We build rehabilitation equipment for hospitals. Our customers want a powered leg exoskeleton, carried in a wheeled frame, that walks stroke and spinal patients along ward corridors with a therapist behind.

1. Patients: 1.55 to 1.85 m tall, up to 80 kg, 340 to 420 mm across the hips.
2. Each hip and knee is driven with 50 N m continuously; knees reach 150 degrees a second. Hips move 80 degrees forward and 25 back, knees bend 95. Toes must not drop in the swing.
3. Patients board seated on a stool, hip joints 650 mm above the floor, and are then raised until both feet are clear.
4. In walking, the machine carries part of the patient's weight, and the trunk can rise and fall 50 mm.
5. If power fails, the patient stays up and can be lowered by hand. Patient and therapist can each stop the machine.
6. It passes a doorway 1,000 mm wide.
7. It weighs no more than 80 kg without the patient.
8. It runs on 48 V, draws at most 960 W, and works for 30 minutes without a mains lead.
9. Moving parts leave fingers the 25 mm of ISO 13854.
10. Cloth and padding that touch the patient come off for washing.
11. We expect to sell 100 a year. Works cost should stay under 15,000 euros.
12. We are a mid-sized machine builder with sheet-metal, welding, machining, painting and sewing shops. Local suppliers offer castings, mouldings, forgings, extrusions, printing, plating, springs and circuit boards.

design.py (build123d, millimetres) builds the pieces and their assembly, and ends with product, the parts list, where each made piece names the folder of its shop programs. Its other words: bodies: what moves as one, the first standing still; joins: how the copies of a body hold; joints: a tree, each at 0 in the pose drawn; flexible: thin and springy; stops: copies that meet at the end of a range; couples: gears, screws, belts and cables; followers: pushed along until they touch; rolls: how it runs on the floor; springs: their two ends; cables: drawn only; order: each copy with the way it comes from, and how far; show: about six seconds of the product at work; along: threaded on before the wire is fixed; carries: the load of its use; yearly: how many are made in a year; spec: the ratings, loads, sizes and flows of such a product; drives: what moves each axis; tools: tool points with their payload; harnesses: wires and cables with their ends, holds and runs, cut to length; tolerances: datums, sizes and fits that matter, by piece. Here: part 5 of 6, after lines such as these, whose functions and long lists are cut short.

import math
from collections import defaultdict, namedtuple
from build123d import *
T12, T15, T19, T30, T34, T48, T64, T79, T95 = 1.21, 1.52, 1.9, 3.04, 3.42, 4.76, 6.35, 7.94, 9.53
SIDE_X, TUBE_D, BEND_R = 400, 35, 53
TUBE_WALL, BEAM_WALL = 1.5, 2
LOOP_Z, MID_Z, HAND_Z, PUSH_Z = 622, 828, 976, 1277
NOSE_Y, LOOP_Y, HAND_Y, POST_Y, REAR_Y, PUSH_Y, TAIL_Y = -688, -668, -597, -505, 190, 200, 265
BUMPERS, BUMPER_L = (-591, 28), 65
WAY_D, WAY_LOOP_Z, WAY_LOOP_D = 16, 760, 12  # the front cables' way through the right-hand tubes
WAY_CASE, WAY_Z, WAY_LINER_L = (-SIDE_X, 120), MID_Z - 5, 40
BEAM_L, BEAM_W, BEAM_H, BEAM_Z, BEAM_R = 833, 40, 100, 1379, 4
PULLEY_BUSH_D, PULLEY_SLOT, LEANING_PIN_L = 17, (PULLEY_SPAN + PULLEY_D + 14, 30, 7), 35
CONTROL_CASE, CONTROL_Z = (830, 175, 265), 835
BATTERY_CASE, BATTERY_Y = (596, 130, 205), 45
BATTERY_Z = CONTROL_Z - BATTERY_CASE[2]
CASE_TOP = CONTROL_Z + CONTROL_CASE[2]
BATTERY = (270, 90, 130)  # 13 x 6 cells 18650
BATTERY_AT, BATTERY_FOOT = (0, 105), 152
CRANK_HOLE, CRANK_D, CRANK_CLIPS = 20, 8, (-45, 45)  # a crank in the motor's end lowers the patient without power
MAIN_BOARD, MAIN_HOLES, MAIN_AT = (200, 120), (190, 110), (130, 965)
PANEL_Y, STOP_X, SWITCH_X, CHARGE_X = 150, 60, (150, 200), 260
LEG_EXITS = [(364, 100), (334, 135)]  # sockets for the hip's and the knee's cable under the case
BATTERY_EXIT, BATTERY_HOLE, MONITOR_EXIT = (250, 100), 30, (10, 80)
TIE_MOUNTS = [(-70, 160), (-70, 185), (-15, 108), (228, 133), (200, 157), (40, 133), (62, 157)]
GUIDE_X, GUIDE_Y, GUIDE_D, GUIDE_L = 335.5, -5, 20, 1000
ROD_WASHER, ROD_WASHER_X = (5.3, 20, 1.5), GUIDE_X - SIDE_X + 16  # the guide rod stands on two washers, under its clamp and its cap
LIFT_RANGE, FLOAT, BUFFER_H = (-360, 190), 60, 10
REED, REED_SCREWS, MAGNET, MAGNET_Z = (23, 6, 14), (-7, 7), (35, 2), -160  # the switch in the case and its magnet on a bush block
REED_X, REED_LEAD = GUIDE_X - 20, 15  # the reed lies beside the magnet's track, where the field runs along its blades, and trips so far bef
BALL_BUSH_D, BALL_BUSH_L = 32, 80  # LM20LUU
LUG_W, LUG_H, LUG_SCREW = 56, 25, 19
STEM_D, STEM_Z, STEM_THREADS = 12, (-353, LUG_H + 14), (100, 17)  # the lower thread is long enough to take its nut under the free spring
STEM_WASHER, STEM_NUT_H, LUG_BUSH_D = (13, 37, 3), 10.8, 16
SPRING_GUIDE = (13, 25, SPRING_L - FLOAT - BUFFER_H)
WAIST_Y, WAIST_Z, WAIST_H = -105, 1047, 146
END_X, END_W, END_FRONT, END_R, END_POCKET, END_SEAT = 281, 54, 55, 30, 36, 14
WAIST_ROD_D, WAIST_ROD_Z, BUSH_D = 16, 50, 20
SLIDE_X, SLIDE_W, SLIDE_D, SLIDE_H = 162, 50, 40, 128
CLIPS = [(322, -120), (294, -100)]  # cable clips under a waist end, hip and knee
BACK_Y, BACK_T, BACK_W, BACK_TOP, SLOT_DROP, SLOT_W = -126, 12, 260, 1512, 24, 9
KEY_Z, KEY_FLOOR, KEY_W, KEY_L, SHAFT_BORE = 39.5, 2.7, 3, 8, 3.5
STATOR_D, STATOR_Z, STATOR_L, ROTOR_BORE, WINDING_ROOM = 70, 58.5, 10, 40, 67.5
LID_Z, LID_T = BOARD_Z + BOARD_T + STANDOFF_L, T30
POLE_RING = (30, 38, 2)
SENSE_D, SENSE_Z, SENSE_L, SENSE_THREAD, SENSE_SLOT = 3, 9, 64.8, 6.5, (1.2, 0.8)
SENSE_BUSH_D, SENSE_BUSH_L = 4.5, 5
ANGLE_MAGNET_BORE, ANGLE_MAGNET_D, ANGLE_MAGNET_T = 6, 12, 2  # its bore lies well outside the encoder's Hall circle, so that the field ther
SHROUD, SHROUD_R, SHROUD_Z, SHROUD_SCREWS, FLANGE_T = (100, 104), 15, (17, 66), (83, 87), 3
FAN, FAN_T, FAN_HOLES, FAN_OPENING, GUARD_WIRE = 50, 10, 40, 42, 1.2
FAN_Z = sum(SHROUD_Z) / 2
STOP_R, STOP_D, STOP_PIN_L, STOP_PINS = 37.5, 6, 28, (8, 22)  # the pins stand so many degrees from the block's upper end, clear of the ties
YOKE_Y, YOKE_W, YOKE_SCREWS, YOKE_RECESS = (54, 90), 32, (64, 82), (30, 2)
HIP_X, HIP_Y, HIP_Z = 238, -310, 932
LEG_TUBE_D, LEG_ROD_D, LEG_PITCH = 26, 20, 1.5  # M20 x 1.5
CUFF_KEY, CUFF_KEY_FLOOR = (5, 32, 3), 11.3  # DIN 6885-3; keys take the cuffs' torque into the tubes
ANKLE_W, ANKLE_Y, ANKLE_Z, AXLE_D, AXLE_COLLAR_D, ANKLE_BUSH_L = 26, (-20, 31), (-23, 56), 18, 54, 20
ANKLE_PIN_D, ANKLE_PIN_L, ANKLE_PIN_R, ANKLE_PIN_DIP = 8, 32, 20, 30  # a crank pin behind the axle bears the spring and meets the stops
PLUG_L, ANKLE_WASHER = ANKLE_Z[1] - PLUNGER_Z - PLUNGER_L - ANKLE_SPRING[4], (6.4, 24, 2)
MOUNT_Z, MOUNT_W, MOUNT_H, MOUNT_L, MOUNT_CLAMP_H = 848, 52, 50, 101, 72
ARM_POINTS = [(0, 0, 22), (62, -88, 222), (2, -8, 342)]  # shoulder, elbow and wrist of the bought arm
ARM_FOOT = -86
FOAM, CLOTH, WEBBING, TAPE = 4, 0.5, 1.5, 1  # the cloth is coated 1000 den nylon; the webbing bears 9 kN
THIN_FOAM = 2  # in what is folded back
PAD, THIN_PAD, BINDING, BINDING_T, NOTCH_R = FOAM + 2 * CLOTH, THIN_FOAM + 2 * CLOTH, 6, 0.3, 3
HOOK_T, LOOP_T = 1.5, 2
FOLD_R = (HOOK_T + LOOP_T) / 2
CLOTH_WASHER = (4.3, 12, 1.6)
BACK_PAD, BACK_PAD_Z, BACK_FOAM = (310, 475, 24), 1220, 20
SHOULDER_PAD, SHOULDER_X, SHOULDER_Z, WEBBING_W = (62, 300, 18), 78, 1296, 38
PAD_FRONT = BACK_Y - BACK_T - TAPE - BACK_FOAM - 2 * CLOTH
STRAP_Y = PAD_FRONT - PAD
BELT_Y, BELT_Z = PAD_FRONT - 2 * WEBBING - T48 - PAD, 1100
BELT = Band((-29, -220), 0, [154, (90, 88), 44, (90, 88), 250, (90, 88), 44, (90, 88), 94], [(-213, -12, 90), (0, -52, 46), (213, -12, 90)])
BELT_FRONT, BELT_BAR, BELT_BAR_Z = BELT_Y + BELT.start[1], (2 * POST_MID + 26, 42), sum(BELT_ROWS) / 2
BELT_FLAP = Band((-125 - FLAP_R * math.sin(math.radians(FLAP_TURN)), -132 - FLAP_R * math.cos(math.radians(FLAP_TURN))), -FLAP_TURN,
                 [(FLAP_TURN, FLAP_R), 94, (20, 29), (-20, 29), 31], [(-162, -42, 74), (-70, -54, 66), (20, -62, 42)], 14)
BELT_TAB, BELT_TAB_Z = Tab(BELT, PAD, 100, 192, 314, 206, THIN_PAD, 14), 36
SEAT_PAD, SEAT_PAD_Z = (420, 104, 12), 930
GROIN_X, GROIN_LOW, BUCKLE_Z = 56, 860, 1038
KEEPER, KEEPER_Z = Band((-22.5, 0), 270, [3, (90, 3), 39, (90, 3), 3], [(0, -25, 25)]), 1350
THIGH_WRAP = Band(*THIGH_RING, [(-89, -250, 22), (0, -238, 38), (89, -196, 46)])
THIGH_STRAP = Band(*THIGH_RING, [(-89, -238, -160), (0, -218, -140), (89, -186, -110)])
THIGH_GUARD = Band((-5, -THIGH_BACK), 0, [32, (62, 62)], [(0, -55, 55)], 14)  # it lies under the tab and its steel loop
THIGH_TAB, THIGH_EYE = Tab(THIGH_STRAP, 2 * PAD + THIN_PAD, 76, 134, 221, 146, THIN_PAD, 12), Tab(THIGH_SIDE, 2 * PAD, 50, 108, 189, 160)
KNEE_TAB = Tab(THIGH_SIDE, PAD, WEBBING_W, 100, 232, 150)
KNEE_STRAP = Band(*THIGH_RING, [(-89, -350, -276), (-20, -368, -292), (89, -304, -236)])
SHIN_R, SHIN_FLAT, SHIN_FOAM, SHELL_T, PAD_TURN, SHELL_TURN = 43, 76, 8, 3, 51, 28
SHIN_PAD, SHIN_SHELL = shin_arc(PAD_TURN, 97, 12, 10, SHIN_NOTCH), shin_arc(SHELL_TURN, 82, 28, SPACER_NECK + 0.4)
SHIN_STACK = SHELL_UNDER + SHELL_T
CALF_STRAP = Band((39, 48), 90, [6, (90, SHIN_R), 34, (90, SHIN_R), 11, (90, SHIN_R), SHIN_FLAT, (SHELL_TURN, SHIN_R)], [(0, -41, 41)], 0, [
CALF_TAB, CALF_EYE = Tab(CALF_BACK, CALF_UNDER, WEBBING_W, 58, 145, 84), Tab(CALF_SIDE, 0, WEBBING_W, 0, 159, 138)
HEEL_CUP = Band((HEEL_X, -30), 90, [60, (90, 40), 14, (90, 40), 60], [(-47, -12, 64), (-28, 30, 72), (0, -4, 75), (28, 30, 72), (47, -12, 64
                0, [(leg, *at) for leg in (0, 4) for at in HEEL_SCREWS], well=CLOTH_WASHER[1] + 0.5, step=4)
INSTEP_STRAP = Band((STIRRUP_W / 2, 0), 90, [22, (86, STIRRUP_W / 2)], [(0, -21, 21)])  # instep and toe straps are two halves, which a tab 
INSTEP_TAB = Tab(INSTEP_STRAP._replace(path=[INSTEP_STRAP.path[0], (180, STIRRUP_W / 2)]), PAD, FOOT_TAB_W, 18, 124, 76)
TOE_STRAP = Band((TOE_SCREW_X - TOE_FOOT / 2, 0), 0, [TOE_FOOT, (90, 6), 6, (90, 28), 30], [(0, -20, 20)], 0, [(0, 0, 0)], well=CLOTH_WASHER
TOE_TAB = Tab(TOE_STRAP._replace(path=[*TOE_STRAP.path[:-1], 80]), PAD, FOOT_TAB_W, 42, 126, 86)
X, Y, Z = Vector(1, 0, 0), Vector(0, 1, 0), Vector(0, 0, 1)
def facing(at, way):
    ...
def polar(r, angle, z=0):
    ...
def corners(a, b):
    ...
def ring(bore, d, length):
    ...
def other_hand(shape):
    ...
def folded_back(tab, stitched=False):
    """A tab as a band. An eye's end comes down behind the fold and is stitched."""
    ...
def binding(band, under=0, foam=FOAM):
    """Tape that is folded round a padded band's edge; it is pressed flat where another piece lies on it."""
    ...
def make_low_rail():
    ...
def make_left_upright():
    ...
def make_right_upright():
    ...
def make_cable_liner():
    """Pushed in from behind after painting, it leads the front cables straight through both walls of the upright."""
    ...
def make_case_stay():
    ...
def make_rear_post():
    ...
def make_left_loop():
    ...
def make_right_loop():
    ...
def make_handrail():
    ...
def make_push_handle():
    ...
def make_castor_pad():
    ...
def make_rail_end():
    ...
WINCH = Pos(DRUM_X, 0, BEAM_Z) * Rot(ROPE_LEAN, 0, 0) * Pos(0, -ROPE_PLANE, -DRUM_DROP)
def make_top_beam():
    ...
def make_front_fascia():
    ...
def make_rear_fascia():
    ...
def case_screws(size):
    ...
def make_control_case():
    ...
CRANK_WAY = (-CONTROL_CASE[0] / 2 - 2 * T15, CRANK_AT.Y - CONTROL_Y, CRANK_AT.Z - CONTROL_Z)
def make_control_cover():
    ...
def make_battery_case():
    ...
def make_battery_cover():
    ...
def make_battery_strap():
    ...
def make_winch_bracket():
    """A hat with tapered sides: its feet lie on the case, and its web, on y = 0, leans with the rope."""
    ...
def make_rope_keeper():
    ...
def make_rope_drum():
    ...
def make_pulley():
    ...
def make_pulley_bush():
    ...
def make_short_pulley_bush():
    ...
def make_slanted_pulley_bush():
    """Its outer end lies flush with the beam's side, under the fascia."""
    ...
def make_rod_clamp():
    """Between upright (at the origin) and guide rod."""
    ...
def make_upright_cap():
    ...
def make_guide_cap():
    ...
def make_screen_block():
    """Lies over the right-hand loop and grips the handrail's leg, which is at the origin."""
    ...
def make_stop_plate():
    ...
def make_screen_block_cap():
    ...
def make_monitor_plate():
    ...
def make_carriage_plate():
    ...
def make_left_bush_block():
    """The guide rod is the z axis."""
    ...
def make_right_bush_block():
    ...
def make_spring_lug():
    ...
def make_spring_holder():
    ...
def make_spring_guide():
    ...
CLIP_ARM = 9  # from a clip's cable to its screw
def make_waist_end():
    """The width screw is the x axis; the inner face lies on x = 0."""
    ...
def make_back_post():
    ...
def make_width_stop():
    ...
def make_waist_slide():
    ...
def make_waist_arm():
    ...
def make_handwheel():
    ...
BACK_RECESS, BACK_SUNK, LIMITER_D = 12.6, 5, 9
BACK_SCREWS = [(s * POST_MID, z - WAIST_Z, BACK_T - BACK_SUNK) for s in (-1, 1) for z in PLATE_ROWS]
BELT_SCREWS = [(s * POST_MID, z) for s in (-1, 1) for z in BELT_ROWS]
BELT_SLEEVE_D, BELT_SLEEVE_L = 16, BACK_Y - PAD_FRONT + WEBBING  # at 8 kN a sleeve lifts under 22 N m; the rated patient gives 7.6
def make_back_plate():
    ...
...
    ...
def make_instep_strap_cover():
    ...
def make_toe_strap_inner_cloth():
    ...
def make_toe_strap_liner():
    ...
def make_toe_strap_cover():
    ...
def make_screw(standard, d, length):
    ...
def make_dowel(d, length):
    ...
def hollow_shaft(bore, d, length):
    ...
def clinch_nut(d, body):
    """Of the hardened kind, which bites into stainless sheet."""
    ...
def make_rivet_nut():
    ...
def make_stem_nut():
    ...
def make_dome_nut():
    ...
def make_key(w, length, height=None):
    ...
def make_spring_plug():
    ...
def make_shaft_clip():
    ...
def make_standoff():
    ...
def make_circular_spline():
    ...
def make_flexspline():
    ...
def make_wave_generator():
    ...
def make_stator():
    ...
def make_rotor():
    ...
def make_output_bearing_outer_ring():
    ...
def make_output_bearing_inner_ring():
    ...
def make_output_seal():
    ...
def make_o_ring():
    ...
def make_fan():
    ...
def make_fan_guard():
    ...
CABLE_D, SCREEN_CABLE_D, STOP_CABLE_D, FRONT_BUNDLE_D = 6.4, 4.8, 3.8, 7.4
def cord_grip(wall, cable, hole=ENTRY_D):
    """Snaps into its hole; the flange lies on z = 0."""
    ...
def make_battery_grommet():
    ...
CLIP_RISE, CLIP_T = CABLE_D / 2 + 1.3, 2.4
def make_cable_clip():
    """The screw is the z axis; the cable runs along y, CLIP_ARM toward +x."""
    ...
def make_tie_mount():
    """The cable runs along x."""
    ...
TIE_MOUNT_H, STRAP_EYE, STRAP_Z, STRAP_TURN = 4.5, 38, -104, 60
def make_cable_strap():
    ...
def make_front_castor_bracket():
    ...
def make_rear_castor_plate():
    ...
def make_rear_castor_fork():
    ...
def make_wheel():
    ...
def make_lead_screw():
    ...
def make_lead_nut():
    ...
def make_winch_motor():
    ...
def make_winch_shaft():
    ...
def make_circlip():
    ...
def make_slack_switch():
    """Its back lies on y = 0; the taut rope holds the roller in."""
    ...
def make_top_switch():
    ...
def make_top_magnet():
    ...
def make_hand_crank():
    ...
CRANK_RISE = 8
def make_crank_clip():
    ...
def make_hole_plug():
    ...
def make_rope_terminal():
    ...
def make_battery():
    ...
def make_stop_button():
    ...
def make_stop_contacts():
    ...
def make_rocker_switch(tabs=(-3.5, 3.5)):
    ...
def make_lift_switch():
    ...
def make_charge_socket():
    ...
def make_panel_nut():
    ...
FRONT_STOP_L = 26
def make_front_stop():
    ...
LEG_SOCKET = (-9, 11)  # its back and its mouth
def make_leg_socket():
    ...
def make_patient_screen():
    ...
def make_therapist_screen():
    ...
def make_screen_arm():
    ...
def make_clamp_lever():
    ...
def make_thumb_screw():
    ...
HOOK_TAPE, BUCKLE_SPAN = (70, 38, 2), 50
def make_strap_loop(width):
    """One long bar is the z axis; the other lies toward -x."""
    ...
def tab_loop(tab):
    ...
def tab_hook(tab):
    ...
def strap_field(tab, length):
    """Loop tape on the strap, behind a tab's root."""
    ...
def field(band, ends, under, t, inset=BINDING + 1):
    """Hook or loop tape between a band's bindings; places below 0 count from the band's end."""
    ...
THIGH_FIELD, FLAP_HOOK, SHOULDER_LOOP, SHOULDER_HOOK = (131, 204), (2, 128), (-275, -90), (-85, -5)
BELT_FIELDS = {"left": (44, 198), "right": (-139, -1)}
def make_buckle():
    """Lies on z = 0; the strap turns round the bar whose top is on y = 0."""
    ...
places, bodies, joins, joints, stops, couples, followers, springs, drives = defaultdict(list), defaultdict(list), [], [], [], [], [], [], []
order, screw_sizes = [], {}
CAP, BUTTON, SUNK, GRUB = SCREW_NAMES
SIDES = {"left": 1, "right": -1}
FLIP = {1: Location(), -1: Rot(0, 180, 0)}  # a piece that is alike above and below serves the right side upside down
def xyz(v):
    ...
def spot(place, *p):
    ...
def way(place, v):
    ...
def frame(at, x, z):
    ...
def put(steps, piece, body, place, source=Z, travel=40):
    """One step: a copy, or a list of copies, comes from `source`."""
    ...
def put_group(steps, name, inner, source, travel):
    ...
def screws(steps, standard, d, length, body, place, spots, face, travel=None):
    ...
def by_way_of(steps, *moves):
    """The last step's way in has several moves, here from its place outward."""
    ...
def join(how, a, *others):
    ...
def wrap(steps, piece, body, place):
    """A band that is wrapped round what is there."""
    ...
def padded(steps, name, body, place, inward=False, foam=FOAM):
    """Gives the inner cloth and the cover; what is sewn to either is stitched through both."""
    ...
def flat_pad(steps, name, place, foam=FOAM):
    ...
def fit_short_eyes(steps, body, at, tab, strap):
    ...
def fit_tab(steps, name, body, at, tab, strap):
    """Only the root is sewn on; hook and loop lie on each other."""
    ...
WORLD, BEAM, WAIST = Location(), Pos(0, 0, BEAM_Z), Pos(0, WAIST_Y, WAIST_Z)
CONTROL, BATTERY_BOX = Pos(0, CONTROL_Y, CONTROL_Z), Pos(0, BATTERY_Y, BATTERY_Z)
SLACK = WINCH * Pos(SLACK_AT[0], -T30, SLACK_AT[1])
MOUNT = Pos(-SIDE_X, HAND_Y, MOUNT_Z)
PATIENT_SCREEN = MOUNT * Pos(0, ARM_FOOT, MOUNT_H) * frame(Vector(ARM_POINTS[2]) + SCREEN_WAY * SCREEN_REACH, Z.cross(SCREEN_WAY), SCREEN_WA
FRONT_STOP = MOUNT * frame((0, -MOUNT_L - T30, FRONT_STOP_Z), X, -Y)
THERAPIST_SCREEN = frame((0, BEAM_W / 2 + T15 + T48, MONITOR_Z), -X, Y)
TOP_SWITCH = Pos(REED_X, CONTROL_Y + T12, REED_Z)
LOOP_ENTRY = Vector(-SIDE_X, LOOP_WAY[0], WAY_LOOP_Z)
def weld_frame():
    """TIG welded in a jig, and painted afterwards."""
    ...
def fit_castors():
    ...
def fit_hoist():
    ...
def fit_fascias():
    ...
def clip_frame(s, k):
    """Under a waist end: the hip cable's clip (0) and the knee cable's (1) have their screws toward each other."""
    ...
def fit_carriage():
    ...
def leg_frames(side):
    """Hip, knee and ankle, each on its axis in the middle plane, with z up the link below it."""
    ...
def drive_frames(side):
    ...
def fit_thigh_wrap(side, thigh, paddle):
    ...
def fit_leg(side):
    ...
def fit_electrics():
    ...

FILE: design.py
def close_up():
    for side, s in SIDES.items():
        for at, body in zip(drive_frames(side), (f"{side} slide", f"{side} knee")):
            put(order, "Motor lid", body, at * Pos(0, 0, LID_Z), X * s, 30)
            screws(order, SUNK, 3, 8, body, at, standoffs(LID_Z + LID_T), Z)
    for piece, at, size in (("Battery cover", BATTERY_BOX, BATTERY_CASE), ("Control cover", CONTROL, CONTROL_CASE)):
        put(order, piece, "frame", at, Y, 260)
        screws(order, BUTTON, 4, 6, "frame", at, [(x, size[1] + T15, z) for x, z in case_screws(size)], Y)
    join("snap", put(order, "Hole plug", "frame", CONTROL * facing(CRANK_WAY, -X), -X, 20), "Control cover-1")
    rack = BATTERY_BOX * frame((0, BATTERY_CASE[1] + T15, BATTERY_CASE[2] / 2), -X, Y)
    clips = put(order, "Crank clip", "frame", [rack * Pos(x, 0, 0) for x in CRANK_CLIPS], Y)
    join("glue", "Battery cover-1", *clips)
    join("clamp", put(order, "Hand crank", "frame", rack * Pos(0, 0, CRANK_RISE), -X, 160), *clips)


def front(x, y, z):
    return frame((x, y, z), X, -Y)

def fit_backrest():
    plate = put(order, "Back plate", "carriage", front(0, BACK_Y, WAIST_Z), -Y)
    put(order, "Spacer sleeve", "carriage", [front(x, BACK_Y, WAIST_Z + y) for x, y, _ in BACK_SCREWS], -Y)
    put(order, "Washer M6", "carriage", [front(x, BACK_Y - z, WAIST_Z + y) for x, y, z in BACK_SCREWS], -Y)
    screws(order, BUTTON, 6, 20, "carriage", front(0, BACK_Y - 1.6, WAIST_Z), BACK_SCREWS, Z)
    tapes = put(order, "Hook tape", "carriage", [front(x, BACK_Y - BACK_T, BACK_PAD_Z + z) for x, z in corners(170, 400)], -Y)  # the pads pull off for washing
    behind, cloth = flat_pad(order, "Back pad", front(0, BACK_Y - BACK_T - TAPE, BACK_PAD_Z), BACK_FOAM)
    join("glue", plate, *tapes)
    join("sew", behind, *tapes)
    for x in (SHOULDER_X, -SHOULDER_X):
        under, over = flat_pad(order, "Shoulder pad", front(x, PAD_FRONT, SHOULDER_Z))
        strap, *fields = [wrap(order, piece, "carriage", frame((x, BACK_Y, BACK_TOP), Y, X)) for piece in ("Shoulder strap", "Shoulder strap loop", "Shoulder strap hook")]
        join("sew", strap, *fields)
        join("sew", over, strap, wrap(order, "Strap keeper", "carriage", Pos(x, STRAP_Y, KEEPER_Z)))
        join("sew", under, cloth)


def fit_harness():
    """The patient sits in the groin straps, whose bar is screwed to the posts. The belt is sewn to them beforehand, and is folded aside for the screws."""
    at, bar_y, steps = Pos(0, BELT_Y, BELT_Z), BACK_Y - BELT_SLEEVE_L, []
    bar = put(steps, "Belt bar", "carriage", front(0, bar_y, BELT_BAR_Z))
    straps = [wrap(steps, "Groin strap", "carriage", frame((s * GROIN_X, 0, 0), Y, X)) for s in SIDES.values()]
    join("sew", flat_pad(steps, "Seat pad", frame((0, PAD_FRONT, SEAT_PAD_Z), X, Y))[0], *straps)
    put(order, "Belt sleeve", "carriage", [front(x, BACK_Y, z) for x, z in BELT_SCREWS], -Y, 50)
    put_group(order, "harness", steps, -Y, 40)
    by_way_of(order, Y * -20, Z * 700)
    screws(order, SUNK, 6, 55, "carriage", WORLD, [(x, bar_y - T48, z) for x, z in BELT_SCREWS], -Y)
    inside, outside = padded(order, "Belt", "carriage", at, inward=True)
    join("sew", outside, *straps, *[wrap(order, f"{side.title()} belt field", "carriage", at) for side in SIDES])
    join("sew", padded(order, "Belt flap", "carriage", at)[0], outside, wrap(order, "Belt flap hook", "carriage", at))
    for s, strap in zip(SIDES.values(), straps):
        level = at * Pos(0, 0, BELT_TAB_Z) * FLIP[s]
        fit_short_eyes(order, "carriage", level, BELT_TAB, outside)
        fit_tab(order, "Belt", "carriage", level, BELT_TAB, outside)
        fold = frame((s * GROIN_X, BELT_FRONT + WEBBING + FOLD_R, BUCKLE_Z + BUCKLE_SPAN), Z, -X)
        buckle = put(order, "Buckle", "carriage", frame((s * GROIN_X, BELT_FRONT + FOLD_R, BUCKLE_Z), -X, Y), Y)
        loop = put(order, f"Strap loop {WEBBING_W}", "carriage", fold * Pos(LINK_L, 0, 0) * Rot(0, 0, 180), Y)
        link = wrap(order, "Belt link", "carriage", fold)
        join("tie", strap, bar, buckle)
        join("tie", link, buckle, loop)
        join("sew", link, inside)
    join("sew", put(order, "Hanger strap", "carriage", front(-GROIN_X, BELT_FRONT, BUCKLE_Z - HANGER_STRAP[1] / 2), -Y), straps[1])  # the tail by which the strap is drawn tight


WAIST_ROD_L = 2 * (END_X + END_POCKET + END_SEAT) - 0.4
weld_frame()
fit_castors()
fit_hoist()
fit_carriage()
fit_fascias()
paddles = {side: fit_leg(side) for side in SIDES}
fit_electrics()
close_up()
for side in SIDES:
    fit_thigh_wrap(side, leg_frames(side)[0], paddles[side])
fit_backrest()
fit_harness()


# ---------------------------------------------------------------- Wiring

JOINT_CORES = [["CANH", "1", "1", "white", 0.05], ["CANL", "2", "2", "blue", 0.05], ["GND", "4", "4", "black", 4]]
SCREEN_CORES = [["+12V", "1", "1", "red", 0.9], ["GND", "2", "2", "black", 0.9], ["CANH", "3", "3", "white", 0.05], ["CANL", "4", "4", "blue", 0.05]]
OUTLETS = {"left hip": 2, "left knee": 3, "right knee": 4, "right hip": 5}  # on the main board
ANY_OUTLET, ANY_SCREEN = "any outlet serves any joint", "either socket serves either screen"
IN_CASE = {"left hip": [138, 172], "left knee": [150, 165], "right hip": [130, 119, 345], "right knee": [149, 140, 310]}  # free lengths
IN_DRIVE = {"left": 72, "right": 66}
LIFT_LOOP, HIP_LOOP, THIGH_LOOP, KNEE_LOOP, MOTOR_LEADS, FAN_LEAD = (700, 750), 185, 370, 385, 14, 90
harnesses = []


def socket(board, number, **more):
    return {"board": board, "ref": f"J{number}", **more}


def terminal(on, by, place, at, out, **more):
    return {"on": on, "by": by, "at": spot(place, *at), "out": xyz(way(place, out)), **more}


def hold(by, place, at, along):
    return {"by": by, "at": spot(place, *at), "along": xyz(way(place, along))}


def tied_down(k, d):
    return {"tie": f"Tie mount-{k + 1}", "at": [*TIE_MOUNTS[k], CONTROL_Z + T12 + TIE_MOUNT_H + d / 2], "along": xyz(X if TIE_MOUNTS[k][0] > MAIN_AT[0] else -X)}


def harness(name, after, ends, runs, holds=None, **content):
    harnesses.append({"name": name, "after": after, "ends": ends, "holds": holds or {}, "runs": runs, **content})


def wire_joint(side, k):
    """Hip (0) or knee (1): the motor's leads, the fan's lead, and the cable from the main board."""
    s, name, at = SIDES[side], f"{side} {('hip', 'knee')[k]}", drive_frames(side)[k]
    n = 2 - s + k
    board, rear, front = f"Joint board-{n}", at * entry(s), at * entry(-s)
    leads = terminal(f"Stator-{n}", "lead", at, polar(LEAD_R, LEAD_ANGLE, STATOR_Z + STATOR_L + 5), Z, row=xyz(way(at, Vector(polar(1, LEAD_ANGLE - 90)))), pitch=2)
    harness(f"{name} motor leads", f"Standoff-{3 * n}", {"motor": leads, "drive": socket(board, 2)}, [["motor", MOTOR_LEADS, "drive"]],
            wires=[[phase, f"motor.{pin}", f"drive.{pin}", f"AWG18 PTFE {colour}", 5] for pin, (phase, colour) in enumerate(zip("WVU", ("blue", "green", "yellow")), 1)])
    fan = terminal(f"Fan-{n}", "lead", at, (-s * 16, SHROUD[1] / 2 + FAN_T / 2, FAN_Z + FAN / 2), Z, row=xyz(way(at, X)), pitch=1.1)
    harness(f"{name} fan lead", f"Fan grommet-{n}", {"fan": fan, "drive": socket(board, 3, fitted_in_place=True)}, [["fan", FAN_LEAD, spot(front, 0, 0, 9), spot(front, 0, 0, -8), "drive"]],
            wires=[["+12V", "fan.1", "drive.1", "AWG26 red", 0.1], ["FAN", "fan.2", "drive.2", "AWG26 black", 0.1]])
    (x, y), clip, outlet = LEG_EXITS[k], clip_frame(s, k), OUTLETS[name]
    holds, run = {"board": tied_down(2 + n, CABLE_D)}, ["main", IN_CASE[name][0], "board", IN_CASE[name][1]]
    if s < 0:
        holds["floor"] = tied_down(k, CABLE_D)
        run += ["floor", IN_CASE[name][2]]
    seat, cable = places["Leg socket"][n - 1], {"kind": "4x0.75 robot cable", "d": CABLE_D}
    ends = {"main": socket("Main board-1", outlet, keyed=ANY_OUTLET), "case": terminal(f"Leg socket-{n}", "lead", seat, (0, 0, LEG_SOCKET[0]), -Z)}
    harness(f"{name} outlet", "@monitor", ends, [run + ["case"]], holds, cables=[{**cable, "from": "main", "to": "case", "cores": [*JOINT_CORES, [f"JOINT{outlet - 2}", "3", "3", "red", 4]]}])
    holds = {"clip": {**hold(f"Cable clip-{n}", clip, (CLIP_ARM, 0, CLIP_RISE), Y), "along": xyz(-Y)}, "entry": hold(f"Housing grommet-{n}", rear, (0, 0, 0), -Z)}
    past_rod = (GUIDE_X + 20, CLIPS[1][0])[k]  # the hip's cable hangs outside the guide rod, the knee's inside
    run = ["case", LIFT_LOOP[k], [s * x, y - 40, CONTROL_Z - 230], [s * past_rod, -25, CONTROL_Z - 160], [s * CLIPS[k][0], -45, CONTROL_Z + 50], "clip"]
    if k:
        thigh, strap = leg_frames(side)[0], places["Cable strap"][s < 0]
        holds["strap"] = hold(f"Cable strap-{1 + (s < 0)}", strap, (STRAP_EYE, 0, 0), Z * -s)
        run += [THIGH_LOOP, [s * (HIP_X + 17), HIP_Y + 90, HIP_Z + 60], [s * (HIP_X + 5), HIP_Y + 58, HIP_Z], "strap", KNEE_LOOP, spot(thigh, s * 285, 105, -250)]
    else:
        run += [HIP_LOOP]
    ends = {"case": terminal(f"Leg socket-{n}", "M12 power 4", seat, (0, 0, LEG_SOCKET[1]), Z, keyed=ANY_OUTLET), "drive": socket(board, 1, out=xyz(way(at, Y)), fitted_in_place=True)}
    harness(f"{name} cable", "@monitor", ends, [run + ["entry", IN_DRIVE[side], "drive"]], holds, cables=[{**cable, "from": "case", "to": "drive", "cores": [*JOINT_CORES, ["+48V", "3", "3", "red", 4]]}])


def wire_case():
    main, top = "Main board-1", Pos(0, PANEL_Y, CASE_TOP)
    pack = terminal("Battery-1", "lead", Pos(*BATTERY_AT, BATTERY_Z), (BATTERY[0] / 2, 33, 100), X, row=xyz(Z), pitch=5)
    harness("battery lead", "@battery strap", {"pack": pack, "main": socket(main, 1)}, [{"via": ["pack", 300, [*BATTERY_EXIT, CONTROL_Z], "main"], "cover": "sleeve"}],
            wires=[["GND", "pack.1", "main.1", "AWG12 silicone black", 20], ["BAT", "pack.2", "main.2", "AWG12 silicone red", 20]])
    motor = terminal("Winch motor-1", "lead", WINCH, (50, 60, -10), X, row=xyz(Z), pitch=2.5)
    harness("winch lead", "@battery strap", {"motor": motor, "main": socket(main, 6)}, [{"via": ["motor", 240, "main"], "cover": "twisted"}],
            wires=[["WINCH_A", "motor.1", "main.1", "AWG18 red", 2.5], ["WINCH_B", "motor.2", "main.2", "AWG18 black", 2.5]])
    ends = {"main": socket(main, 11), "height": terminal("Winch motor-1", "lead", WINCH, (50, 55, 50), X, row=xyz(Z), pitch=1.5),
            "slack": terminal("Slack switch-1", "JST XH 2", SLACK, (0, 8, 0), Y, row=xyz(Z))}
    nets = [("+3V3", "height.1", "red"), ("HEIGHT", "height.2", "white"), ("GND", "height.3", "black"), ("SLACK", "slack.1", "yellow"), ("GND", "slack.2", "black")]
    harness("hoist sensors", "@battery strap", ends, [{"via": ["main", 222, "fork"], "cover": "spiral"}, ["fork", 65, "height"], ["fork", 105, "slack"]],
            {"fork": {"at": spot(WINCH, 100, 45, 75), "along": xyz(-X)}},
            wires=[[net, f"main.{pin}", to, f"AWG24 {colour}", 0.01] for pin, (net, to, colour) in enumerate(nets, 1)])
    reed = terminal("Top switch-1", "lead", TOP_SWITCH, (-REED[0] / 2, REED[1] / 2, 0), -X, row=xyz(Z), pitch=1.5)
    harness("top switch lead", "@battery strap", {"reed": reed, "main": socket(main, 13)}, [{"via": ["reed", 56, "wall", 140, "main"], "cover": "twisted"}],
            {"wall": {**hold("tape", TOP_SWITCH, (250 - REED_X, 1.5, 0), -X), "on": "Control case-1"}},
            wires=[["TOP", "reed.1", "main.1", "AWG24 yellow", 0.01], ["GND", "reed.2", "main.2", "AWG24 black", 0.01]])
    inlet = terminal("Charge socket-1", "solder", top, (CHARGE_X, 0, -11), -Z, row=xyz(X), pitch=5)
    harness("charge lead", "@battery strap", {"inlet": inlet, "main": socket(main, 10)}, [{"via": ["inlet", 148, "main"], "cover": "twisted"}],
            wires=[["INLET", "inlet.1", "main.1", "AWG18 red", 3], ["GND", "inlet.2", "main.3", "AWG18 black", 3]])
    ends = {"main": socket(main, 9), "stop": terminal("Stop contacts-1", "ferrule", top, (STOP_X, 0, -45 - T12), -Z, row=xyz(X), pitch=10),
            "power": terminal("Main switch-1", "spade 4.8", top, (SWITCH_X[0], 0, -11), -Z, row=xyz(X), pitch=7),
            "lift": terminal("Lift switch-1", "spade 4.8", top, (SWITCH_X[1], 0, -11), -Z, row=xyz(X), pitch=7)}
    nets = [("KEY", "power.1", "red", 0.6), ("SWITCHED", "power.2", "orange", 0.6), ("STOP_FEED", "stop.1", "yellow", 0.2), ("MID_A", "stop.2", "violet", 0.2),
            ("GND", "stop.3", "black", 0.2), ("MID_B", "stop.4", "blue", 0.2), ("UP_KEY", "lift.1", "white", 0.01), ("GND", "lift.2", "black", 0.01), ("DOWN_KEY", "lift.3", "grey", 0.01)]
    harness("panel harness", "@battery strap", ends, [{"via": ["main", 58, "fork"], "cover": "spiral"}, ["fork", 125, "stop"], ["fork", 90, "power"], ["fork", 105, "lift"]],
            {"fork": {"at": [SWITCH_X[0], PANEL_Y - 32, CASE_TOP - 87], "along": xyz(Y)}},
            wires=[[net, f"main.{pin}", to, f"AWG22 {colour}", amps] for pin, (net, to, colour, amps) in enumerate(nets, 1)])
    cable = [{"kind": "4x0.25 cable", "d": SCREEN_CABLE_D, "from": "main", "to": "screen", "cores": SCREEN_CORES}]
    harness("therapist screen cable", "@monitor", {"main": socket(main, 7, fitted_in_place=True, keyed=ANY_SCREEN), "screen": terminal("Therapist screen-1", "lead", THERAPIST_SCREEN, (-MONITOR_EXIT[0], -55, 6), -Y)},
            [["main", 120, "case", 268, [MONITOR_EXIT[0], MONITOR_EXIT[1] + 5, CASE_TOP + 130], "screen"]], {"case": hold("Screen grommet-1", WORLD, (*MONITOR_EXIT, CASE_TOP), Z)}, cables=cable)
    through = [[-SIDE_X, y, z] for y, z in ((WAY_CASE[1] - 28, MID_Z - 32), (TUBE_D / 2 + 6, WAY_Z), (-TUBE_D / 2 - 6, WAY_Z), (-100, MID_Z), (LOOP_Y + BEND_R, MID_Z), (LOOP_Y + 12, MID_Z - 12), (LOOP_Y - 8, WAY_LOOP_Z + 18))]
    arm = MOUNT * Pos(0, ARM_FOOT, MOUNT_H)
    shoulder, elbow, wrist = map(Vector, ARM_POINTS)
    holds = {"floor": tied_down(2, FRONT_BUNDLE_D), "case": hold("Loop grommet-2", WORLD, (*WAY_CASE, CONTROL_Z), -Z), "loop": hold("Loop grommet-1", WORLD, LOOP_ENTRY, Y),
             "fork": {"at": xyz(LOOP_ENTRY + (58, 20, 62)), "along": xyz((Z - Y).normalized())}}
    for name, a, b, share in (("low", shoulder, elbow, 0.2), ("middle", shoulder, elbow, 0.75), ("high", elbow, wrist, 0.5)):
        along = (b - a).normalized()
        holds[name] = {"tie": "Screen arm-1", "at": spot(arm, *(a + (b - a) * share + (Y - along * along.Y).normalized() * (11.5 + SCREEN_CABLE_D / 2))), "along": xyz(along)}
    ends = {"main": socket(main, 8, fitted_in_place=True, keyed=ANY_SCREEN), "relays": socket(main, 12, fitted_in_place=True),
            "screen": terminal("Patient screen-1", "lead", PATIENT_SCREEN, (-20, -42, 6), -Y), "stop": terminal("Front stop-1", "lead", FRONT_STOP, (0, 0, -FRONT_STOP_L), -Z)}
    runs = [["main", 140, "floor"], ["relays", 130, "floor"], ["floor", 500, "case", 920, *through, "loop"], {"via": ["loop", 140, xyz(LOOP_ENTRY + (30, 50, 15)), "fork"], "cover": "white spiral"},
            ["fork", 175, xyz(LOOP_ENTRY + (48, -5, 135)), "low", 130, "middle", 115, "high", 103, "screen"], ["fork", 95, spot(MOUNT, 26, -62, -6), "stop"]]
    channels = zip(("MID_A", "STOP_A", "MID_B", "STOP_B"), ("brown", "white", "green", "yellow"))
    loop = {"kind": "4x0.14 cable", "d": STOP_CABLE_D, "from": "relays", "to": "stop", "cores": [[net, str(pin), str(pin), colour, 0.2] for pin, (net, colour) in enumerate(channels, 1)]}
    harness("front cables", "@monitor", ends, runs, holds, cables=[*cable, loop])


for side in SIDES:
    wire_joint(side, 0)
    wire_joint(side, 1)
wire_case()


def copies(piece, shape):
    return [place * shape for place in places[piece]]


if __name__ == "__main__":
    assembly = Compound(children=[
        *copies("Low rail", make_low_rail()),  # Low rail
        *copies("Castor pad", make_castor_pad()),  # Castor pad
        *copies("Rail end", make_rail_end()),  # Rail end
        *copies("Left upright", make_left_upright()),  # Left upright
        *copies("Rear post", make_rear_post()),  # Rear post
        *copies("Left loop", make_left_loop()),  # Left loop
        *copies("Handrail", make_handrail()),  # Handrail
        *copies("Right upright", make_right_upright()),  # Right upright
        *copies("Right loop", make_right_loop()),  # Right loop
        *copies("Top beam", make_top_beam()),  # Top beam
        *copies("Push handle", make_push_handle()),  # Push handle
        *copies("Control case", make_control_case()),  # Control case
        *copies("Case stay", make_case_stay()),  # Case stay
        *copies("Battery case", make_battery_case()),  # Battery case
        *copies("Clinch nut M4", clinch_nut(4, 7.9)),  # Clinch nut M4
        *copies("Front castor bracket", make_front_castor_bracket()),  # Front castor bracket
        *copies("Front wheel", make_wheel()),  # Front wheel
        *copies("Rear castor plate", make_rear_castor_plate()),  # Rear castor plate
        *copies("Rear castor fork", make_rear_castor_fork()),  # Rear castor fork
        *copies("Rear wheel", make_wheel()),  # Rear wheel
        *copies("Button screw M6x10", make_screw("ISO7380", 6, 10)),  # Button screw M6x10
        *copies("Rail bumper", ring(TUBE_D + 0.05, TUBE_D + 2, BUMPER_L)),  # Rail bumper
        *copies("Pulley", make_pulley()),  # Pulley
        *copies("Pulley bearing outer ring", ring(18.5, 32, 10)),  # Pulley bearing outer ring
        *copies("Pulley bearing inner ring", ring(12, 18.4, 10)),  # Pulley bearing inner ring
        *copies("Pulley bush", make_pulley_bush()),  # Pulley bush
        *copies("Short pulley bush", make_short_pulley_bush()),  # Short pulley bush
        *copies("Slanted pulley bush", make_slanted_pulley_bush()),  # Slanted pulley bush
        *copies("Pulley pin", make_dowel(12, BEAM_W)),  # Pulley pin
        *copies("Short pulley pin", make_dowel(12, LEANING_PIN_L)),  # Short pulley pin
        *copies("Rivet nut", make_rivet_nut()),  # Rivet nut
        *copies("Front fascia", make_front_fascia()),  # Front fascia
        *copies("Button screw M4x10", make_screw("ISO7380", 4, 10)),  # Button screw M4x10
        *copies("Rear fascia", make_rear_fascia()),  # Rear fascia
        *copies("Winch bracket", make_winch_bracket()),  # Winch bracket
        *copies("Clinch nut M5", clinch_nut(5, 8.7)),  # Clinch nut M5
        *copies("Winch motor", make_winch_motor()),  # Winch motor
        *copies("Winch shaft", make_winch_shaft()),  # Winch shaft
        *copies("Button screw M6x12", make_screw("ISO7380", 6, 12)),  # Button screw M6x12
        *copies("Drum key", make_key(6, 28)),  # Drum key
        *copies("Rope drum", make_rope_drum()),  # Rope drum
        *copies("Set screw M6x16", make_screw("ISO4026", 6, 16)),  # Set screw M6x16
        *copies("Button screw M5x8", make_screw("ISO7380", 5, 8)),  # Button screw M5x8
        *copies("Clinch standoff", ring(3, 4.2, 8)),  # Clinch standoff
        *copies("Lead screw", make_lead_screw()),  # Lead screw
        *copies("Waist rod", hollow_shaft(7, WAIST_ROD_D, WAIST_ROD_L)),  # Waist rod
        *copies("Back post", make_back_post()),  # Back post
        *copies("Waist slide", make_waist_slide()),  # Waist slide
        *copies("Slide bush", ring(WAIST_ROD_D + 0.05, BUSH_D, SLIDE_W)),  # Slide bush
        *copies("Left lead nut", make_lead_nut()),  # Left lead nut
        *copies("Cap screw M5x16", make_screw("ISO4762", 5, 16)),  # Cap screw M5x16
        *copies("Waist dowel", make_dowel(6, 16)),  # Waist dowel
        *copies("Waist arm", make_waist_arm()),  # Waist arm
        *copies("Cap screw M6x25", make_screw("ISO4762", 6, 25)),  # Cap screw M6x25
        *copies("Waist end", make_waist_end()),  # Waist end
        *copies("Screw bearing outer ring", ring(17.2, 28, 8)),  # Screw bearing outer ring
        *copies("Screw bearing inner ring", ring(12, 17.1, 8)),  # Screw bearing inner ring
        *copies("Cable clip", make_cable_clip()),  # Cable clip
        *copies("Button screw M4x8", make_screw("ISO7380", 4, 8)),  # Button screw M4x8
        *copies("Right lead nut", make_lead_nut()),  # Right lead nut
        *copies("Handwheel", make_handwheel()),  # Handwheel
        *copies("Set screw M6x12", make_screw("ISO4026", 6, 12)),  # Set screw M6x12
        *copies("Carriage plate", make_carriage_plate()),  # Carriage plate
        *copies("Spring lug", make_spring_lug()),  # Spring lug
        *copies("Button screw M8x20", make_screw("ISO7380", 8, 20)),  # Button screw M8x20
        *copies("Lug bush", ring(STEM_D + 0.05, LUG_BUSH_D, LUG_H)),  # Lug bush
        *copies("Lift spring", make_lift_spring()),  # Lift spring
        *copies("Spring holder", make_spring_holder()),  # Spring holder
        *copies("Rope terminal", make_rope_terminal()),  # Rope terminal
        *copies("Keeper pin", make_dowel(6, BEAM_W)),  # Keeper pin
        *copies("Drum circlip", make_circlip()),  # Drum circlip
        *copies("Rope keeper", make_rope_keeper()),  # Rope keeper
        *copies("Slack switch", make_slack_switch()),  # Slack switch
        *copies("Top switch", make_top_switch()),  # Top switch
        *copies("Top magnet", make_top_magnet()),  # Top magnet
        *copies("Hole plug", make_hole_plug()),  # Hole plug
        *copies("Crank clip", make_crank_clip()),  # Crank clip
        *copies("Hand crank", make_hand_crank()),  # Hand crank
        *copies("Float buffer", ring(STEM_D - 0.5, SPRING_GUIDE[1], BUFFER_H)),  # Float buffer
        *copies("Spring guide", make_spring_guide()),  # Spring guide
        *copies("Stem washer", ring(*STEM_WASHER)),  # Stem washer
        *copies("Stem nut", make_stem_nut()),  # Stem nut
        *copies("Clamp dowel", make_dowel(6, 16)),  # Clamp dowel
        *copies("Rod washer", ring(*ROD_WASHER)),  # Rod washer
        *copies("Button screw M6x16", make_screw("ISO7380", 6, 16)),  # Button screw M6x16
        *copies("Left bush block", make_left_bush_block()),  # Left bush block
        *copies("Right bush block", make_right_bush_block()),  # Right bush block
        *copies("Ball bush", ring(GUIDE_D + 0.04, BALL_BUSH_D, BALL_BUSH_L)),  # Ball bush
        *copies("Cap screw M6x50", make_screw("ISO4762", 6, 50)),  # Cap screw M6x50
        *copies("Rod buffer", ring(GUIDE_D + 0.2, 29, BUFFER_H)),  # Rod buffer
        *copies("Rod clamp", make_rod_clamp()),  # Rod clamp
        *copies("Guide rod", hollow_shaft(14, GUIDE_D, GUIDE_L)),  # Guide rod
        *copies("Upright cap", make_upright_cap()),  # Upright cap
        *copies("Guide cap", make_guide_cap()),  # Guide cap
        *copies("Hip hanger", make_hip_hanger()),  # Hip hanger
        *copies("Stop pin", make_dowel(STOP_D, STOP_PIN_L)),  # Stop pin
        *copies("Dowel", make_dowel(4, 12)),  # Dowel
        *copies("Output seal", make_output_seal()),  # Output seal
        *copies("Output bearing outer ring", make_output_bearing_outer_ring()),  # Output bearing outer ring
        *copies("Output bearing inner ring", make_output_bearing_inner_ring()),  # Output bearing inner ring
        *copies("Output shaft", make_output_shaft()),  # Output shaft
        *copies("Gear housing", make_gear_housing()),  # Gear housing
        *copies("Friction shim", make_friction_shim()),  # Friction shim
        *copies("Circular spline", make_circular_spline()),  # Circular spline
        *copies("Flexspline", make_flexspline()),  # Flexspline
        *copies("Cap screw M3x14", make_screw("ISO4762", 3, 14)),  # Cap screw M3x14
        *copies("Cup washer", make_cup_washer()),  # Cup washer
        *copies("Cap screw M3x12", make_screw("ISO4762", 3, 12)),  # Cap screw M3x12
        *copies("Bearing plate", make_bearing_plate()),  # Bearing plate
        *copies("Motor bearing outer ring", ring(15, 21, 5)),  # Motor bearing outer ring
        *copies("Motor bearing inner ring", ring(12, 14.9, 5)),  # Motor bearing inner ring
        *copies("Motor shaft", make_motor_shaft()),  # Motor shaft
        *copies("Bearing spacer", make_bearing_spacer()),  # Bearing spacer
        *copies("Wave washer", ring(*WAVE_WASHER)),  # Wave washer
        *copies("Sense bush", ring(SENSE_D + 0.05, SENSE_BUSH_D, SENSE_BUSH_L)),  # Sense bush
        *copies("Shim ring", ring(12.1, 14.6, 1)),  # Shim ring
        *copies("Rotor hub", make_rotor_hub()),  # Rotor hub
        *copies("Rotor", make_rotor()),  # Rotor
        *copies("Pole ring", ring(*POLE_RING)),  # Pole ring
        *copies("Motor key", make_key(KEY_W, KEY_L)),  # Motor key
        *copies("Wave generator", make_wave_generator()),  # Wave generator
        *copies("Shaft clip", make_shaft_clip()),  # Shaft clip
        *copies("O-ring", make_o_ring()),  # O-ring
        *copies("Motor housing", make_motor_housing()),  # Motor housing
        *copies("Stator", make_stator()),  # Stator
        *copies("Cap screw M4x60", make_screw("ISO4762", 4, 60)),  # Cap screw M4x60
        *copies("Sense rod", make_sense_rod()),  # Sense rod
        *copies("Magnet hub", make_magnet_hub()),  # Magnet hub
        *copies("Angle magnet", ring(ANGLE_MAGNET_BORE, ANGLE_MAGNET_D, ANGLE_MAGNET_T)),  # Angle magnet
        *copies("Joint board", make_joint_board()),  # Joint board
        *copies("Standoff", make_standoff()),  # Standoff
        *copies("Shroud", make_shroud()),  # Shroud
        *copies("Fan", make_fan()),  # Fan
        *copies("Fan guard", make_fan_guard()),  # Fan guard
        *copies("Button screw M3x16", make_screw("ISO7380", 3, 16)),  # Button screw M3x16
        *copies("Housing grommet", cord_grip(3, CABLE_D)),  # Housing grommet
        *copies("Fan grommet", cord_grip(3, 3.4)),  # Fan grommet
        *copies("Seal sleeve", make_seal_sleeve()),  # Seal sleeve
        *copies("Hip stop block", make_hip_stop_block()),  # Hip stop block
        *copies("Knee stop block", make_knee_stop_block()),  # Knee stop block
        *copies("Output arm", make_output_arm()),  # Output arm
        *copies("Stop buffer", make_stop_buffer()),  # Stop buffer
        *copies("Cap screw M4x20", make_screw("ISO4762", 4, 20)),  # Cap screw M4x20
        *copies("Hip guard", make_hip_guard()),  # Hip guard
        *copies("Cap screw M4x25", make_screw("ISO4762", 4, 25)),  # Cap screw M4x25
        *copies("Thigh rod", make_thigh_rod()),  # Thigh rod
        *copies("Length nut", make_length_nut()),  # Length nut
        *copies("Thigh tube", make_thigh_tube()),  # Thigh tube
        *copies("Thrust collar", make_thrust_collar()),  # Thrust collar

        *copies("Nut insert", make_nut_insert()),  # Nut insert
        *copies("Rod slipper", make_rod_slipper()),  # Rod slipper
        *copies("Cuff key", make_key(*CUFF_KEY)),  # Cuff key
        *copies("Thigh sleeve", make_thigh_sleeve()),  # Thigh sleeve
        *copies("Thigh clamp", make_thigh_clamp()),  # Thigh clamp
        *copies("Cap screw M5x25", make_screw("ISO4762", 5, 25)),  # Cap screw M5x25
        *copies("Tube cap", make_tube_cap()),  # Tube cap
        *copies("Cap screw M5x20", make_screw("ISO4762", 5, 20)),  # Cap screw M5x20
        *copies("Thigh band", make_thigh_band()),  # Thigh band
        *copies("Thigh paddle", make_thigh_paddle()),  # Thigh paddle
        *copies("Cable strap", make_cable_strap()),  # Cable strap
        *copies("Tube strap", ring(LEG_TUBE_D, LEG_TUBE_D + 6, 14)),  # Tube strap
        *copies("Knee yoke", make_knee_yoke()),  # Knee yoke
        *copies("Yoke dowel", make_dowel(6, YOKE_W - YOKE_RECESS[1])),  # Yoke dowel
        *copies("Shank rod", make_shank_rod()),  # Shank rod
        *copies("Shank tube", make_shank_tube()),  # Shank tube
        *copies("Shank sleeve", make_shank_sleeve()),  # Shank sleeve
        *copies("Left shin clamp", make_left_shin_clamp()),  # Left shin clamp
        *copies("Clamp lever", make_clamp_lever()),  # Clamp lever
        *copies("Shin shell", make_shin_shell()),  # Shin shell
        *copies("Calf strap liner", make_calf_strap_liner()),  # Calf strap liner
        *copies("Calf strap cover", make_calf_strap_cover()),  # Calf strap cover
        *copies("Calf strap inner cloth", make_calf_strap_inner_cloth()),  # Calf strap inner cloth
        *copies("Calf strap binding", binding(CALF_STRAP, SHIN_STACK)),  # Calf strap binding
        *copies("Calf tab", make_calf_tab()),  # Calf tab
        *copies("Calf eye", make_calf_eye()),  # Calf eye
        *copies("Cuff spacer", make_cuff_spacer()),  # Cuff spacer
        *copies("Shin bracket", make_shin_bracket()),  # Shin bracket
        *copies("Shin slider", make_shin_slider()),  # Shin slider
        *copies("Washer M4", ring(4.3, 9, 0.8)),  # Washer M4
        *copies("Button screw M4x25", make_screw("ISO7380", 4, 25)),  # Button screw M4x25
        *copies("Thumb screw", make_thumb_screw()),  # Thumb screw
        *copies("Shin pad liner", make_shin_pad_liner()),  # Shin pad liner
        *copies("Shin pad cover", make_shin_pad_cover()),  # Shin pad cover
        *copies("Shin pad inner cloth", make_shin_pad_inner_cloth()),  # Shin pad inner cloth
        *copies("Shin pad binding", binding(SHIN_PAD, 0, SHIN_FOAM)),  # Shin pad binding
        *copies("Stirrup", make_stirrup()),  # Stirrup
        *copies("Ankle axle", make_ankle_axle()),  # Ankle axle
        *copies("Ankle pin", make_dowel(ANKLE_PIN_D, ANKLE_PIN_L)),  # Ankle pin
        *copies("Foot plate", make_foot_plate()),  # Foot plate
        *copies("Countersunk screw M4x8", make_screw("ISO10642", 4, 8)),  # Countersunk screw M4x8
        *copies("Sole", make_sole()),  # Sole
        *copies("Heel filler", make_heel_filler()),  # Heel filler
        *copies("Fore filler", make_fore_filler()),  # Fore filler
        *copies("Left insole", make_left_insole()),  # Left insole
        *copies("Right insole", make_right_insole()),  # Right insole
        *copies("Left ankle block", make_left_ankle_block()),  # Left ankle block
        *copies("Right ankle block", make_right_ankle_block()),  # Right ankle block
        *copies("Spring plug", make_spring_plug()),  # Spring plug
        *copies("Ankle bush", ring(AXLE_D, AXLE_D + 2, ANKLE_BUSH_L)),  # Ankle bush
        *copies("Ankle washer", ring(*ANKLE_WASHER)),  # Ankle washer
        *copies("Ankle plunger", make_ankle_plunger()),  # Ankle plunger
        *copies("Ankle spring", make_ankle_spring()),  # Ankle spring
        *copies("Heel cup liner", make_heel_cup_liner()),  # Heel cup liner
        *copies("Heel cup cover", make_heel_cup_cover()),  # Heel cup cover
        *copies("Heel cup inner cloth", make_heel_cup_inner_cloth()),  # Heel cup inner cloth
        *copies("Heel cup binding", binding(HEEL_CUP)),  # Heel cup binding
        *copies("Instep strap liner", make_instep_strap_liner()),  # Instep strap liner
        *copies("Instep strap cover", make_instep_strap_cover()),  # Instep strap cover
        *copies("Instep strap inner cloth", make_instep_strap_inner_cloth()),  # Instep strap inner cloth
        *copies("Instep strap binding", binding(INSTEP_STRAP)),  # Instep strap binding
        *copies("Toe strap liner", make_toe_strap_liner()),  # Toe strap liner
        *copies("Toe strap cover", make_toe_strap_cover()),  # Toe strap cover
        *copies("Toe strap inner cloth", make_toe_strap_inner_cloth()),  # Toe strap inner cloth
        *copies("Toe strap binding", binding(TOE_STRAP)),  # Toe strap binding
        *copies("Button screw M6x20", make_screw("ISO7380", 6, 20)),  # Button screw M6x20
        *copies("Cap screw M6x30", make_screw("ISO4762", 6, 30)),  # Cap screw M6x30
        *copies("Dome nut", make_dome_nut()),  # Dome nut
        *copies("Right shin clamp", make_right_shin_clamp()),  # Right shin clamp
        *copies("Main board", make_main_board()),  # Main board
        *copies("Button screw M3x6", make_screw("ISO7380", 3, 6)),  # Button screw M3x6
        *copies("Stop button", make_stop_button()),  # Stop button
        *copies("Stop contacts", make_stop_contacts()),  # Stop contacts
        *copies("Main switch", make_rocker_switch()),  # Main switch
        *copies("Lift switch", make_lift_switch()),  # Lift switch
        *copies("Charge socket", make_charge_socket()),  # Charge socket
        *copies("Panel nut", make_panel_nut()),  # Panel nut
        *copies("Leg socket", make_leg_socket()),  # Leg socket
        *copies("Loop grommet", cord_grip(TUBE_WALL, SCREEN_CABLE_D + STOP_CABLE_D, WAY_LOOP_D)),  # Loop grommet
        *copies("Screen grommet", cord_grip(TUBE_WALL, SCREEN_CABLE_D)),  # Screen grommet
        *copies("Battery grommet", make_battery_grommet()),  # Battery grommet
        *copies("Cable liner", make_cable_liner()),  # Cable liner
        *copies("Tie mount", make_tie_mount()),  # Tie mount
        *copies("Battery", make_battery()),  # Battery
        *copies("Battery strap", make_battery_strap()),  # Battery strap
        *copies("Button screw M4x6", make_screw("ISO7380", 4, 6)),  # Button screw M4x6
        *copies("Screen block", make_screen_block()),  # Screen block
        *copies("Screen block cap", make_screen_block_cap()),  # Screen block cap
        *copies("Stop plate", make_stop_plate()),  # Stop plate
        *copies("Front stop", make_front_stop()),  # Front stop
        *copies("Screen arm", make_screen_arm()),  # Screen arm
        *copies("Patient screen", make_patient_screen()),  # Patient screen
        *copies("Therapist screen", make_therapist_screen()),  # Therapist screen
        *copies("Monitor plate", make_monitor_plate()),  # Monitor plate
        *copies("Countersunk screw M4x12", make_screw("ISO10642", 4, 12)),  # Countersunk screw M4x12
        *copies("Button screw M4x16", make_screw("ISO7380", 4, 16)),  # Button screw M4x16
        *copies("Motor lid", make_motor_lid()),  # Motor lid
        *copies("Countersunk screw M3x8", make_screw("ISO10642", 3, 8)),  # Countersunk screw M3x8
        *copies("Battery cover", make_battery_cover()),  # Battery cover
        *copies("Control cover", make_control_cover()),  # Control cover
        *copies("Thigh wrap liner", make_thigh_wrap_liner()),  # Thigh wrap liner
        *copies("Thigh wrap cover", make_thigh_wrap_cover()),  # Thigh wrap cover
        *copies("Thigh wrap inner cloth", make_thigh_wrap_inner_cloth()),  # Thigh wrap inner cloth
        *copies("Thigh wrap binding", binding(THIGH_WRAP)),  # Thigh wrap binding
        *copies("Thigh strap liner", make_thigh_strap_liner()),  # Thigh strap liner
        *copies("Thigh strap cover", make_thigh_strap_cover()),  # Thigh strap cover
        *copies("Thigh strap inner cloth", make_thigh_strap_inner_cloth()),  # Thigh strap inner cloth
        *copies("Thigh strap binding", binding(THIGH_STRAP, PAD)),  # Thigh strap binding
        *copies("Thigh guard liner", make_thigh_guard_liner()),  # Thigh guard liner
        *copies("Thigh guard cover", make_thigh_guard_cover()),  # Thigh guard cover
        *copies("Thigh guard inner cloth", make_thigh_guard_inner_cloth()),  # Thigh guard inner cloth
        *copies("Thigh guard binding", binding(THIGH_GUARD, 2 * PAD, THIN_FOAM)),  # Thigh guard binding
        *copies("Thigh tab liner", make_thigh_tab_liner()),  # Thigh tab liner
        *copies("Thigh tab cover", make_thigh_tab_cover()),  # Thigh tab cover
        *copies("Thigh tab inner cloth", make_thigh_tab_inner_cloth()),  # Thigh tab inner cloth
        *copies("Thigh tab binding", binding(folded_back(THIGH_TAB), 0, THIN_FOAM)),  # Thigh tab binding
        *copies("Thigh eye", make_thigh_eye()),  # Thigh eye
        *copies("Link strap", make_link_strap()),  # Link strap
        *copies("Knee strap liner", make_knee_strap_liner()),  # Knee strap liner
        *copies("Knee strap cover", make_knee_strap_cover()),  # Knee strap cover
        *copies("Knee strap inner cloth", make_knee_strap_inner_cloth()),  # Knee strap inner cloth
        *copies("Knee strap binding", binding(KNEE_STRAP)),  # Knee strap binding
        *copies("Knee tab", make_knee_tab()),  # Knee tab
        *copies("Paddle loop", make_paddle_loop()),  # Paddle loop
        *copies("Back plate", make_back_plate()),  # Back plate
        *copies("Spacer sleeve", ring(6.4, LIMITER_D, BACK_T - BACK_SUNK)),  # Spacer sleeve
        *copies("Washer M6", ring(6.4, 12, 1.6)),  # Washer M6
        *copies("Back pad liner", make_back_pad_liner()),  # Back pad liner
        *copies("Back pad cover", make_back_pad_cover()),  # Back pad cover
        *copies("Back pad inner cloth", make_back_pad_inner_cloth()),  # Back pad inner cloth
        *copies("Back pad binding", pad_binding(BACK_PAD, BACK_FOAM)),  # Back pad binding
        *copies("Shoulder pad liner", make_shoulder_pad_liner()),  # Shoulder pad liner
        *copies("Shoulder pad cover", make_shoulder_pad_cover()),  # Shoulder pad cover
        *copies("Shoulder pad inner cloth", make_shoulder_pad_inner_cloth()),  # Shoulder pad inner cloth
        *copies("Shoulder pad binding", pad_binding(SHOULDER_PAD, FOAM)),  # Shoulder pad binding
        *copies("Shoulder strap", make_shoulder_strap()),  # Shoulder strap
        *copies("Belt liner", make_belt_liner()),  # Belt liner
        *copies("Belt cover", make_belt_cover()),  # Belt cover
        *copies("Belt inner cloth", make_belt_inner_cloth()),  # Belt inner cloth
        *copies("Belt binding", binding(BELT)),  # Belt binding
        *copies("Belt flap liner", make_belt_flap_liner()),  # Belt flap liner
        *copies("Belt flap cover", make_belt_flap_cover()),  # Belt flap cover
        *copies("Belt flap inner cloth", make_belt_flap_inner_cloth()),  # Belt flap inner cloth
        *copies("Belt flap binding", binding(BELT_FLAP)),  # Belt flap binding
        *copies("Belt tab liner", make_belt_tab_liner()),  # Belt tab liner
        *copies("Belt tab cover", make_belt_tab_cover()),  # Belt tab cover
        *copies("Belt tab inner cloth", make_belt_tab_inner_cloth()),  # Belt tab inner cloth
        *copies("Belt tab binding", binding(folded_back(BELT_TAB), 0, THIN_FOAM)),  # Belt tab binding
        *copies("Hanger strap", make_hanger_strap()),  # Hanger strap
        *copies("Webbing eye", make_webbing_eye()),  # Webbing eye
        *copies("Belt link", make_belt_link()),  # Belt link
        *copies("Groin strap", make_groin_strap()),  # Groin strap
        *copies("Seat pad liner", make_seat_pad_liner()),  # Seat pad liner
        *copies("Seat pad cover", make_seat_pad_cover()),  # Seat pad cover
        *copies("Seat pad inner cloth", make_seat_pad_inner_cloth()),  # Seat pad inner cloth
        *copies("Seat pad binding", pad_binding(SEAT_PAD, FOAM)),  # Seat pad binding
        *copies("Strap keeper", make_strap_keeper()),  # Strap keeper
        *copies("Instep tab", make_instep_tab()),  # Instep tab
        *copies("Toe tab", make_toe_tab()),  # Toe tab
        *copies("Belt bar", make_belt_bar()),  # Belt bar
        *copies("Belt sleeve", make_belt_sleeve()),  # Belt sleeve
        *copies("Buckle", make_buckle()),  # Buckle
        *copies("Width stop", make_width_stop()),  # Width stop
        *copies("Strap loop 25", make_strap_loop(25)),  # Strap loop 25
        *copies("Strap loop 38", make_strap_loop(38)),  # Strap loop 38
        *copies("Strap loop 76", make_strap_loop(76)),  # Strap loop 76
        *copies("Strap loop 100", make_strap_loop(100)),  # Strap loop 100
        *copies("Cloth washer", ring(*CLOTH_WASHER)),  # Cloth washer
        *copies("Hook tape", pad(HOOK_TAPE, TAPE)),  # Hook tape
        *copies("Belt tab loop", tab_loop(BELT_TAB)),  # Belt tab loop
        *copies("Belt tab hook", tab_hook(BELT_TAB)),  # Belt tab hook
        *copies("Thigh tab loop", tab_loop(THIGH_TAB)),  # Thigh tab loop
        *copies("Thigh tab hook", tab_hook(THIGH_TAB)),  # Thigh tab hook
        *copies("Knee tab loop", tab_loop(KNEE_TAB)),  # Knee tab loop
        *copies("Knee tab hook", tab_hook(KNEE_TAB)),  # Knee tab hook
        *copies("Calf tab loop", tab_loop(CALF_TAB)),  # Calf tab loop
        *copies("Calf tab hook", tab_hook(CALF_TAB)),  # Calf tab hook
        *copies("Instep tab loop", tab_loop(INSTEP_TAB)),  # Instep tab loop
        *copies("Instep tab hook", tab_hook(INSTEP_TAB)),  # Instep tab hook
        *copies("Toe tab loop", tab_loop(TOE_TAB)),  # Toe tab loop
        *copies("Toe tab hook", tab_hook(TOE_TAB)),  # Toe tab hook
        *copies("Knee field", strap_field(KNEE_TAB, 60)),  # Knee field
        *copies("Calf field", strap_field(CALF_TAB, 36)),  # Calf field
        *copies("Left thigh field", field(THIGH_STRAP, THIGH_FIELD, 2 * PAD, LOOP_T)),  # Left thigh field
        *copies("Right thigh field", other_hand(field(THIGH_STRAP, THIGH_FIELD, 2 * PAD, LOOP_T))),  # Right thigh field
        *copies("Left belt field", field(BELT, BELT_FIELDS["left"], PAD, LOOP_T)),  # Left belt field
